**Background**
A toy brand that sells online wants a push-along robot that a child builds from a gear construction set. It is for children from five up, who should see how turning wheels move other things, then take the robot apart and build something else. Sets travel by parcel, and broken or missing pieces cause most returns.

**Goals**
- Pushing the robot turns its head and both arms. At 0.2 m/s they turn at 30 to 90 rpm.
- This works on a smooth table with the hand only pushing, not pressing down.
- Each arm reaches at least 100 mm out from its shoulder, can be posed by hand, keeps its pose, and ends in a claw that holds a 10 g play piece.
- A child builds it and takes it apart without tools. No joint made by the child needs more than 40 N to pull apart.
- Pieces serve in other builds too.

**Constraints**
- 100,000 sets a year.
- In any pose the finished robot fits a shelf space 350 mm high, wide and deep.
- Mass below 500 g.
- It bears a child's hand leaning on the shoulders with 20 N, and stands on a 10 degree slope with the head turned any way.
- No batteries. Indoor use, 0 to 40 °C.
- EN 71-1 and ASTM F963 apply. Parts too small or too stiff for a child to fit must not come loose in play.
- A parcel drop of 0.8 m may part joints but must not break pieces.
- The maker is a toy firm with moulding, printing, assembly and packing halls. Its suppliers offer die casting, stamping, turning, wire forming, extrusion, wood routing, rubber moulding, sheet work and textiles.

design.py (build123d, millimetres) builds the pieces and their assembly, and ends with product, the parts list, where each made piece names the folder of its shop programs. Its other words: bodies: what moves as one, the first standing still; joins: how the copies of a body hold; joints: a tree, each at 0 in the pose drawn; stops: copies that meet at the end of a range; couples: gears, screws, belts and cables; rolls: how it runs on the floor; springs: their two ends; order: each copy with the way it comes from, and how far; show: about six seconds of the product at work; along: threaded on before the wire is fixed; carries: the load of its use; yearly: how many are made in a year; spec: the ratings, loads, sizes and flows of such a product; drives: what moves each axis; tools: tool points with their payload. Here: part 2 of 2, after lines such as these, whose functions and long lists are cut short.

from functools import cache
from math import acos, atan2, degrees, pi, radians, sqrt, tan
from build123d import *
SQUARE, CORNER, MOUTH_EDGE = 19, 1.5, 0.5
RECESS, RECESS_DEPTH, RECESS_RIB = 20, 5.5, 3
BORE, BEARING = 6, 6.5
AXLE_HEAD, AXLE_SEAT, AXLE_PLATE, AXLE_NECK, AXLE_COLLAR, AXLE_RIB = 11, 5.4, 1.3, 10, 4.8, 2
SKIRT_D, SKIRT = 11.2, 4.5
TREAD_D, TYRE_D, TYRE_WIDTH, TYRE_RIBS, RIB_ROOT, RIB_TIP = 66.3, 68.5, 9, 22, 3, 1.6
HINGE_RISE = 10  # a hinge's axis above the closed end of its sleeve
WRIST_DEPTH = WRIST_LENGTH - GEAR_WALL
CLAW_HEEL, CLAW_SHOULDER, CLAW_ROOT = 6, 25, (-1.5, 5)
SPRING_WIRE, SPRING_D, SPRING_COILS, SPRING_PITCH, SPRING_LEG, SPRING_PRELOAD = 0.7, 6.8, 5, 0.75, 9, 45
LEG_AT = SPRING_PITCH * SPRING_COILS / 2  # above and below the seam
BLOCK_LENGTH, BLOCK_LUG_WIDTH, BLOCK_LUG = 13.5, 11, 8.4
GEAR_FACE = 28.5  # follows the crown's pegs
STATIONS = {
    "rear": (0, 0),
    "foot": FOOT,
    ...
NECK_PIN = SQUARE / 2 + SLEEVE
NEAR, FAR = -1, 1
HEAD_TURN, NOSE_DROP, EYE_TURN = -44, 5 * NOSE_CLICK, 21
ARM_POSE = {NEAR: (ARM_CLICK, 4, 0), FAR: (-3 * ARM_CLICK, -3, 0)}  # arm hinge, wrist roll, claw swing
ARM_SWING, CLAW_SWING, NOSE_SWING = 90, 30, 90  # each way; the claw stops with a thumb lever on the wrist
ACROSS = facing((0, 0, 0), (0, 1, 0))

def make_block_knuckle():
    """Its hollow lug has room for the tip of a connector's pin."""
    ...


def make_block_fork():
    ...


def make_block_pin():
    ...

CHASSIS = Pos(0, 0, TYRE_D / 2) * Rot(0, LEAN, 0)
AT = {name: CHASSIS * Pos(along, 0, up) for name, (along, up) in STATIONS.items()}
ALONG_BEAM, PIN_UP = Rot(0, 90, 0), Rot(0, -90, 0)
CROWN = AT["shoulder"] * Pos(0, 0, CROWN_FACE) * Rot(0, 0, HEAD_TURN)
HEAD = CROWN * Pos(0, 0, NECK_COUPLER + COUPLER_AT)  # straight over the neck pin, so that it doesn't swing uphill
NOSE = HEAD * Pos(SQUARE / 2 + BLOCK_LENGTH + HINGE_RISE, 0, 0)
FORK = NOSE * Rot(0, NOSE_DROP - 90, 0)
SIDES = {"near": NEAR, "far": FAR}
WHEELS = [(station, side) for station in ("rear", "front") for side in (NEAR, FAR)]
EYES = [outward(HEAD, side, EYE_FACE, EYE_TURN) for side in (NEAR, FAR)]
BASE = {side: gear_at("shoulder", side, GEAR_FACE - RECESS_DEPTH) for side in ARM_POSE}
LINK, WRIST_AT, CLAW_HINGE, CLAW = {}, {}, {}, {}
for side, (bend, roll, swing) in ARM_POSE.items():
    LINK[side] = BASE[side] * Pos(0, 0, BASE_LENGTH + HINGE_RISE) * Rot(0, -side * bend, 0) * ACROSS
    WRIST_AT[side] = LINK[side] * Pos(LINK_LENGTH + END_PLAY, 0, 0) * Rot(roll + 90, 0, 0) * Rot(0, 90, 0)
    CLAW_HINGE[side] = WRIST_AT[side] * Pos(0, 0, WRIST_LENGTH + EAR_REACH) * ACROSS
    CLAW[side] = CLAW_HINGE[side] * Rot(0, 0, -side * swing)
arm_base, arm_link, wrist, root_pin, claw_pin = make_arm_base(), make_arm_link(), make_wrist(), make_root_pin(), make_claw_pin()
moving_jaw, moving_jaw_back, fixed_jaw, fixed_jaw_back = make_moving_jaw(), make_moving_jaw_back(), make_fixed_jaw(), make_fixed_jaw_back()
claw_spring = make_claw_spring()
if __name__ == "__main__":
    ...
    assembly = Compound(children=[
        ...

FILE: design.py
        *[place * wrist for place in WRIST_AT.values()],  # Wrist
        *[place * PIN_UP * claw_pin for place in CLAW_HINGE.values()],  # Claw pin
        *[place * moving_jaw for place in CLAW.values()],  # Moving jaw
        *[place * Rot(180, 0, 0) * moving_jaw_back for place in CLAW.values()],  # Moving jaw back
        *[place * fixed_jaw for place in CLAW.values()],  # Fixed jaw
        *[place * Rot(180, 0, 0) * fixed_jaw_back for place in CLAW.values()],  # Fixed jaw back
        HEAD * ALONG_BEAM * Pos(0, 0, SQUARE / 2) * make_block_knuckle(),  # Block knuckle-1
        FORK * Pos(0, 0, -BLOCK_LENGTH - HINGE_RISE) * make_block_fork(),  # Block fork-1
        FORK * ACROSS * PIN_UP * make_block_pin(),  # Block pin-1
        *[place * claw_spring for place in CLAW.values()],  # Claw spring
    ])


def point(place, *at):
    return [round(v, 3) for v in (place * Pos(*at or (0, 0, 0))).position]


def way(place, *along):
    return [round(v, 6) for v in (place * Pos(*along)).position - place.position]


def made(folder, finish, material="ABS", **more):
    return {"folder": folder, "material": material, "finish": finish, **more}


def hinge(name, on, place, axis, **more):
    return {"name": name, "type": "hinge", "on": on, "moves": name, "at": point(place), "axis": way(place, *axis), **more}


def put(copy, place, *along, travel=30):
    return {"put": [copy], "from": way(place, *along), "travel": travel}


TEAL, ORANGE, GREEN, BLUE = "#14788c plastic", "#f2621a plastic", "#96be14 plastic", "#16286e plastic"
BLACK, GREY, WHITE, ACETAL = "#161414 plastic", "#8a8488 plastic", "#f2ece8 plastic", "acetal (POM)"
X, Y, Z = (1, 0, 0), (0, 1, 0), (0, 0, 1)

GEARS = {  # body: gear, station, side
    "near rear wheel": ("Blue gear-1", "rear", NEAR), "far rear wheel": ("Blue gear-2", "rear", FAR),
    "near foot gear": ("Green gear-1", "foot", NEAR), "far foot gear": ("Green gear-2", "foot", FAR),
    "waist gear": ("Blue gear-3", "waist", FAR),
    "near shoulder": ("Orange gear-3", "shoulder", NEAR), "far shoulder": ("Orange gear-4", "shoulder", FAR),
    "near idler": ("Orange gear-1", "idler", NEAR), "far idler": ("Orange gear-2", "idler", FAR),
    "near front wheel": ("Teal gear-1", "front", NEAR), "far front wheel": ("Teal gear-2", "front", FAR),
}
WHEEL_BODIES = ["near rear wheel", "far rear wheel", "near front wheel", "far front wheel"]
bodies = {"frame": ["Connector-2"], **{name: [copy] for name, (copy, _, _) in GEARS.items()}}
joints = [hinge(name, "frame", AT[station] * Pos(0, side * (GEAR_FACE - RECESS_DEPTH - (BEARING + SKIRT) / 2), 0), Y) for name, (_, station, side) in GEARS.items()]

# Frame and head: each piece is pushed on the one before it
FRAME = [
    ("Elbow-1", "Connector-2", (-1, 0, 0)), ("Connector-1", "Elbow-1", (0, 0, -1)),
    ("Tube-1", "Connector-2", X), ("Coupler-1", "Tube-1", X), ("Tube-2", "Coupler-1", X), ("Connector-3", "Tube-2", X),
    ("Tube-3", "Connector-3", X), ("Connector-4", "Tube-3", X),
    ("Tube-4", "Connector-2", Z), ("Connector-5", "Tube-4", Z), ("Tube-5", "Connector-5", Z), ("Connector-6", "Tube-5", Z),
    ("Adapter-1", "Connector-6", Z), ("Axle pin-1", "Adapter-1", Z),
]
NECK = [
    ("Tube-6", "Crown gear-1", Z), ("Coupler-2", "Tube-6", Z), ("Tube-9", "Coupler-2", Z), ("Connector-7", "Tube-9", Z),
    ("Tube-7", "Connector-7", (0, -1, 0)), ("Coupler-3", "Tube-7", (0, -1, 0)), ("Axle pin-2", "Coupler-3", (0, -1, 0)),
    ("Tube-8", "Connector-7", Y), ("Coupler-4", "Tube-8", Y), ("Axle pin-3", "Coupler-4", Y),
]
joins = [[copy, on, "press"] for copy, on, _ in FRAME + NECK]
order = [{"put": ["Connector-2"]}, *[put(copy, CHASSIS, *along) for copy, _, along in FRAME]]
order += [put(copy, CHASSIS, 0, side, 0) for copy, _, side in GEARS.values()]
joins += [[copy, f"Connector-{list(STATIONS).index(station) + 1}", "snap"] for copy, station, _ in GEARS.values()]

for n, name in enumerate(WHEEL_BODIES, 1):
    copy, _, side = GEARS[name]
    bodies[name] += [f"Disc-{n}", f"Tyre-{n}", f"Hub cap-{n}"]
    joins += [[f"Disc-{n}", copy, "press"], [f"Tyre-{n}", f"Disc-{n}", "snap"], [f"Hub cap-{n}", f"Disc-{n}", "press"]]
    order += [
        {"group": name, "steps": [{"put": [f"Disc-{n}"]}, put(f"Tyre-{n}", CHASSIS, 0, side, 0), put(f"Hub cap-{n}", CHASSIS, 0, side, 0)]},
        put(f"@{name}", CHASSIS, 0, side, 0),
    ]

bodies["neck"] = ["Crown gear-1", *[copy for copy, _, _ in NECK], "Block knuckle-1", "Block pin-1"]
bodies["nose"] = ["Block fork-1"]
joints += [
    hinge("neck", "frame", AT["shoulder"] * Pos(0, 0, NECK_PIN + AXLE_HEAD + BEARING / 2), Z),
    hinge("nose", "neck", NOSE, Y, range=[-NOSE_SWING - NOSE_DROP, NOSE_SWING - NOSE_DROP], holds_by=["Block fork-1", "Block knuckle-1"]),
]
joins += [["Crown gear-1", "Axle pin-1", "snap"], ["Block knuckle-1", "Connector-7", "press"], *[["Block pin-1", half, "snap"] for half in ("Block fork-1", "Block knuckle-1")]]
order += [
    put("Crown gear-1", CHASSIS, *Z), *[put(copy, CROWN, *along) for copy, _, along in NECK],
    {"group": "hinge block", "steps": [{"put": ["Block knuckle-1"]}, put("Block fork-1", FORK, 0, 0, -1), put("Block pin-1", HEAD, *Y)]},
    put("@hinge block", HEAD, *X),
]

springs, stops = [], []
for n, (name, side) in enumerate(SIDES.items(), 1):
    eye, disc_copy = EYES[n - 1], f"Disc-{n + len(WHEELS)}"
    bodies[f"{name} eye"] = [disc_copy, f"Eye ring-{n}", f"Eye cap-{n}"]
    joints.append(hinge(f"{name} eye", "neck", eye * Pos(0, 0, -RECESS_DEPTH - BEARING / 2), Z))
    joins += [[disc_copy, f"Axle pin-{n + 1}", "snap"], [f"Eye ring-{n}", disc_copy, "snap"], [f"Eye cap-{n}", disc_copy, "press"]]
    order += [
        {"group": f"{name} eye", "steps": [{"put": [disc_copy]}, put(f"Eye ring-{n}", eye, *Z), put(f"Eye cap-{n}", eye, *Z)]},
        put(f"@{name} eye", eye, *Z),
    ]

    # The clicks and the rubbing hooks keep the pose; the moving jaw turns freely, and its spring shuts it on the fixed one
    bend, roll, swing = (-side * angle for angle in ARM_POSE[side])
    bodies[f"{name} shoulder"] += [f"Arm base-{n}", f"Root pin-{n}"]
    bodies[f"{name} arm"] = [f"Arm link-{n}"]
    bodies[f"{name} wrist"] = [f"Wrist-{n}"]
    bodies[f"{name} claw"] = [f"Fixed jaw-{n}", f"Fixed jaw back-{n}", f"Claw spring-{n}", f"Claw pin-{n}"]
    bodies[f"{name} jaw"] = [f"Moving jaw-{n}", f"Moving jaw back-{n}"]
    joints += [
        hinge(f"{name} arm", f"{name} shoulder", LINK[side], Z, range=[-ARM_SWING - bend, ARM_SWING - bend], holds_by=[f"Arm link-{n}", f"Arm base-{n}"]),
        hinge(f"{name} wrist", f"{name} arm", WRIST_AT[side] * Pos(0, 0, WRIST_DEPTH / 2), Z, holds_by=[f"Wrist-{n}", f"Arm link-{n}"]),
        hinge(f"{name} claw", f"{name} wrist", CLAW[side], Z, range=[-CLAW_SWING - swing, CLAW_SWING - swing], holds_by=[f"Wrist-{n}", f"Fixed jaw-{n}"]),
        hinge(f"{name} jaw", f"{name} claw", CLAW[side], Z, range=[0, 2 * CLAW_SWING], after={f"{name} claw": -CLAW_SWING - swing}),
    ]
    fixed_leg, moving_leg = (point(CLAW[side], SPRING_D / 2, end * SPRING_LEG, end * LEG_AT) for end in (-1, 1))
    springs.append({"copy": f"Claw spring-{n}", "from": [f"{name} claw", fixed_leg], "to": [f"{name} jaw", moving_leg]})
    stops.append({"joint": f"{name} jaw", "at": 0, "between": [f"Moving jaw-{n}", f"Fixed jaw-{n}"]})
    joins += [
        [f"Arm base-{n}", GEARS[f"{name} shoulder"][0], "press"], [f"Wrist-{n}", f"Arm link-{n}", "snap"],
        [f"Fixed jaw back-{n}", f"Fixed jaw-{n}", "glue"], [f"Moving jaw back-{n}", f"Moving jaw-{n}", "glue"],
        # A pin's barbs snap through every eye on their way, and come to lie behind the last
        *[[f"Root pin-{n}", f"{piece}-{n}", "snap"] for piece in ("Arm link", "Arm base")],
        *[[f"Claw pin-{n}", f"{piece}-{n}", "snap"] for piece in ("Wrist", "Fixed jaw", "Moving jaw")],
    ]
    order += [
        {"group": f"{name} claw", "steps": [
            {"put": [f"Fixed jaw back-{n}"]}, put(f"Moving jaw back-{n}", CLAW[side], *Z), put(f"Claw spring-{n}", CLAW[side], *Z),
            put(f"Moving jaw-{n}", CLAW[side], *Z), put(f"Fixed jaw-{n}", CLAW[side], *Z),
        ]},
        {"group": f"{name} arm", "steps": [
            {"put": [f"Arm link-{n}"]}, put(f"Wrist-{n}", LINK[side], *X), put(f"@{name} claw", LINK[side], *X), put(f"Claw pin-{n}", CLAW[side], *Z),
            put(f"Arm base-{n}", LINK[side], -1, 0, 0), put(f"Root pin-{n}", LINK[side], *Z, travel=40),
        ]},
        put(f"@{name} arm", BASE[side], *Z),
    ]


def mesh(follows, drive, ratio=-1):
    return {"follows": follows, "drive": drive, "ratio": ratio, "between": [bodies[follows][0], bodies[drive][0]]}


product = {
    "name": "Gear construction set robot",
    "yearly": 100000,
    "pieces": {
        "Connector": made("connector", BLACK, ACETAL),
        "Elbow": made("elbow", TEAL),
        "Tube": made("tube", GREY, "polycarbonate"),
        "Coupler": made("coupler", BLACK, ACETAL),
        "Adapter": made("adapter", GREY, ACETAL),
        "Axle pin": made("axle_pin", BLACK, ACETAL),
        "Blue gear": made("gear", BLUE),
        "Green gear": made("gear", GREEN),
        "Orange gear": made("gear", ORANGE),
        "Teal gear": made("gear", TEAL),
        "Crown gear": made("crown", GREEN),
        "Disc": made("disc", BLACK),
        "Tyre": made("tyre", TEAL, "TPE"),
        "Eye ring": made("tyre", ORANGE, "TPE"),
        "Hub cap": made("cap", TEAL),
        "Eye cap": made("cap", "#b8f020 clear plastic"),
        "Arm base": made("arm_base", TEAL),
        "Arm link": made("arm_link", TEAL),
        "Root pin": made("root_pin", WHITE, ACETAL),
        "Wrist": made("wrist", TEAL),
        "Claw pin": made("claw_pin", WHITE, ACETAL),
        "Moving jaw": made("moving_jaw", BLACK),
        "Moving jaw back": made("moving_jaw_back", BLACK),
        "Fixed jaw": made("fixed_jaw", BLACK),
        "Fixed jaw back": made("fixed_jaw_back", BLACK),
        "Block knuckle": made("block_knuckle", ORANGE),
        "Block fork": made("block_fork", ORANGE),
        "Block pin": made("block_pin", ORANGE, ACETAL),
        "Claw spring": made("claw_spring", "steel", "spring steel"),
    },
    "bodies": bodies,
    "joins": joins,
    "joints": joints,
    "springs": springs,
    "stops": stops,
    # The far rear wheel drives both arms and the head; the crown turns the near shoulder the other way.
    # That takes 26 N mm on average and up to 68 with both arms bent square. Its tyre gives 30 by the toy's weight,
    # so the pushing hand bears down, with about 4 N on the rear elbow or 7 N on the shoulders
    "couples": [
        mesh("far foot gear", "far rear wheel"), mesh("waist gear", "far foot gear"), mesh("far shoulder", "waist gear"),
        mesh("neck", "far shoulder"), mesh("near shoulder", "neck", 1),
        mesh("near foot gear", "near rear wheel"), mesh("near idler", "near front wheel"), mesh("far idler", "far front wheel"),
    ],
    "rolls": {"along": [1, 0, 0], "wheels": [[name, f"Tyre-{n}"] for n, name in enumerate(WHEEL_BODIES, 1)]},
    "drives": [],  # there is no motor: a hand pushes the toy and poses its hinges
    "tools": [{"on": f"Fixed jaw-{n}", "at": point(CLAW[side], CLAW_SHOULDER, 0, 0), "payload_kg": 0.01} for n, side in enumerate(CLAW, 1)],
    "order": order,
    "show": [
        {"move": {"near arm": -36, "far arm": -48, "near claw": -30, "far claw": -30, "near jaw": 55, "far jaw": 55, "nose": -60}, "seconds": 1},
        {"move": {"near wrist": 90, "far wrist": -90, "near claw": 0, "far claw": 0, "near jaw": 0, "far jaw": 0, "nose": 0}, "seconds": 1},
        {"move": {"roll": round(pi * TYRE_D), "near eye": 360, "far eye": 360}, "seconds": 3.5, "steady": True},
        {"move": {"near arm": 0, "far arm": 0, "near wrist": 0, "far wrist": 0}, "seconds": 1},
    ],
    "carries": [{"on": ["Connector-6"], "newtons": 20}],  # a child's hand leaning on the shoulders as it pushes
    "spec": {"grams": 420},
}
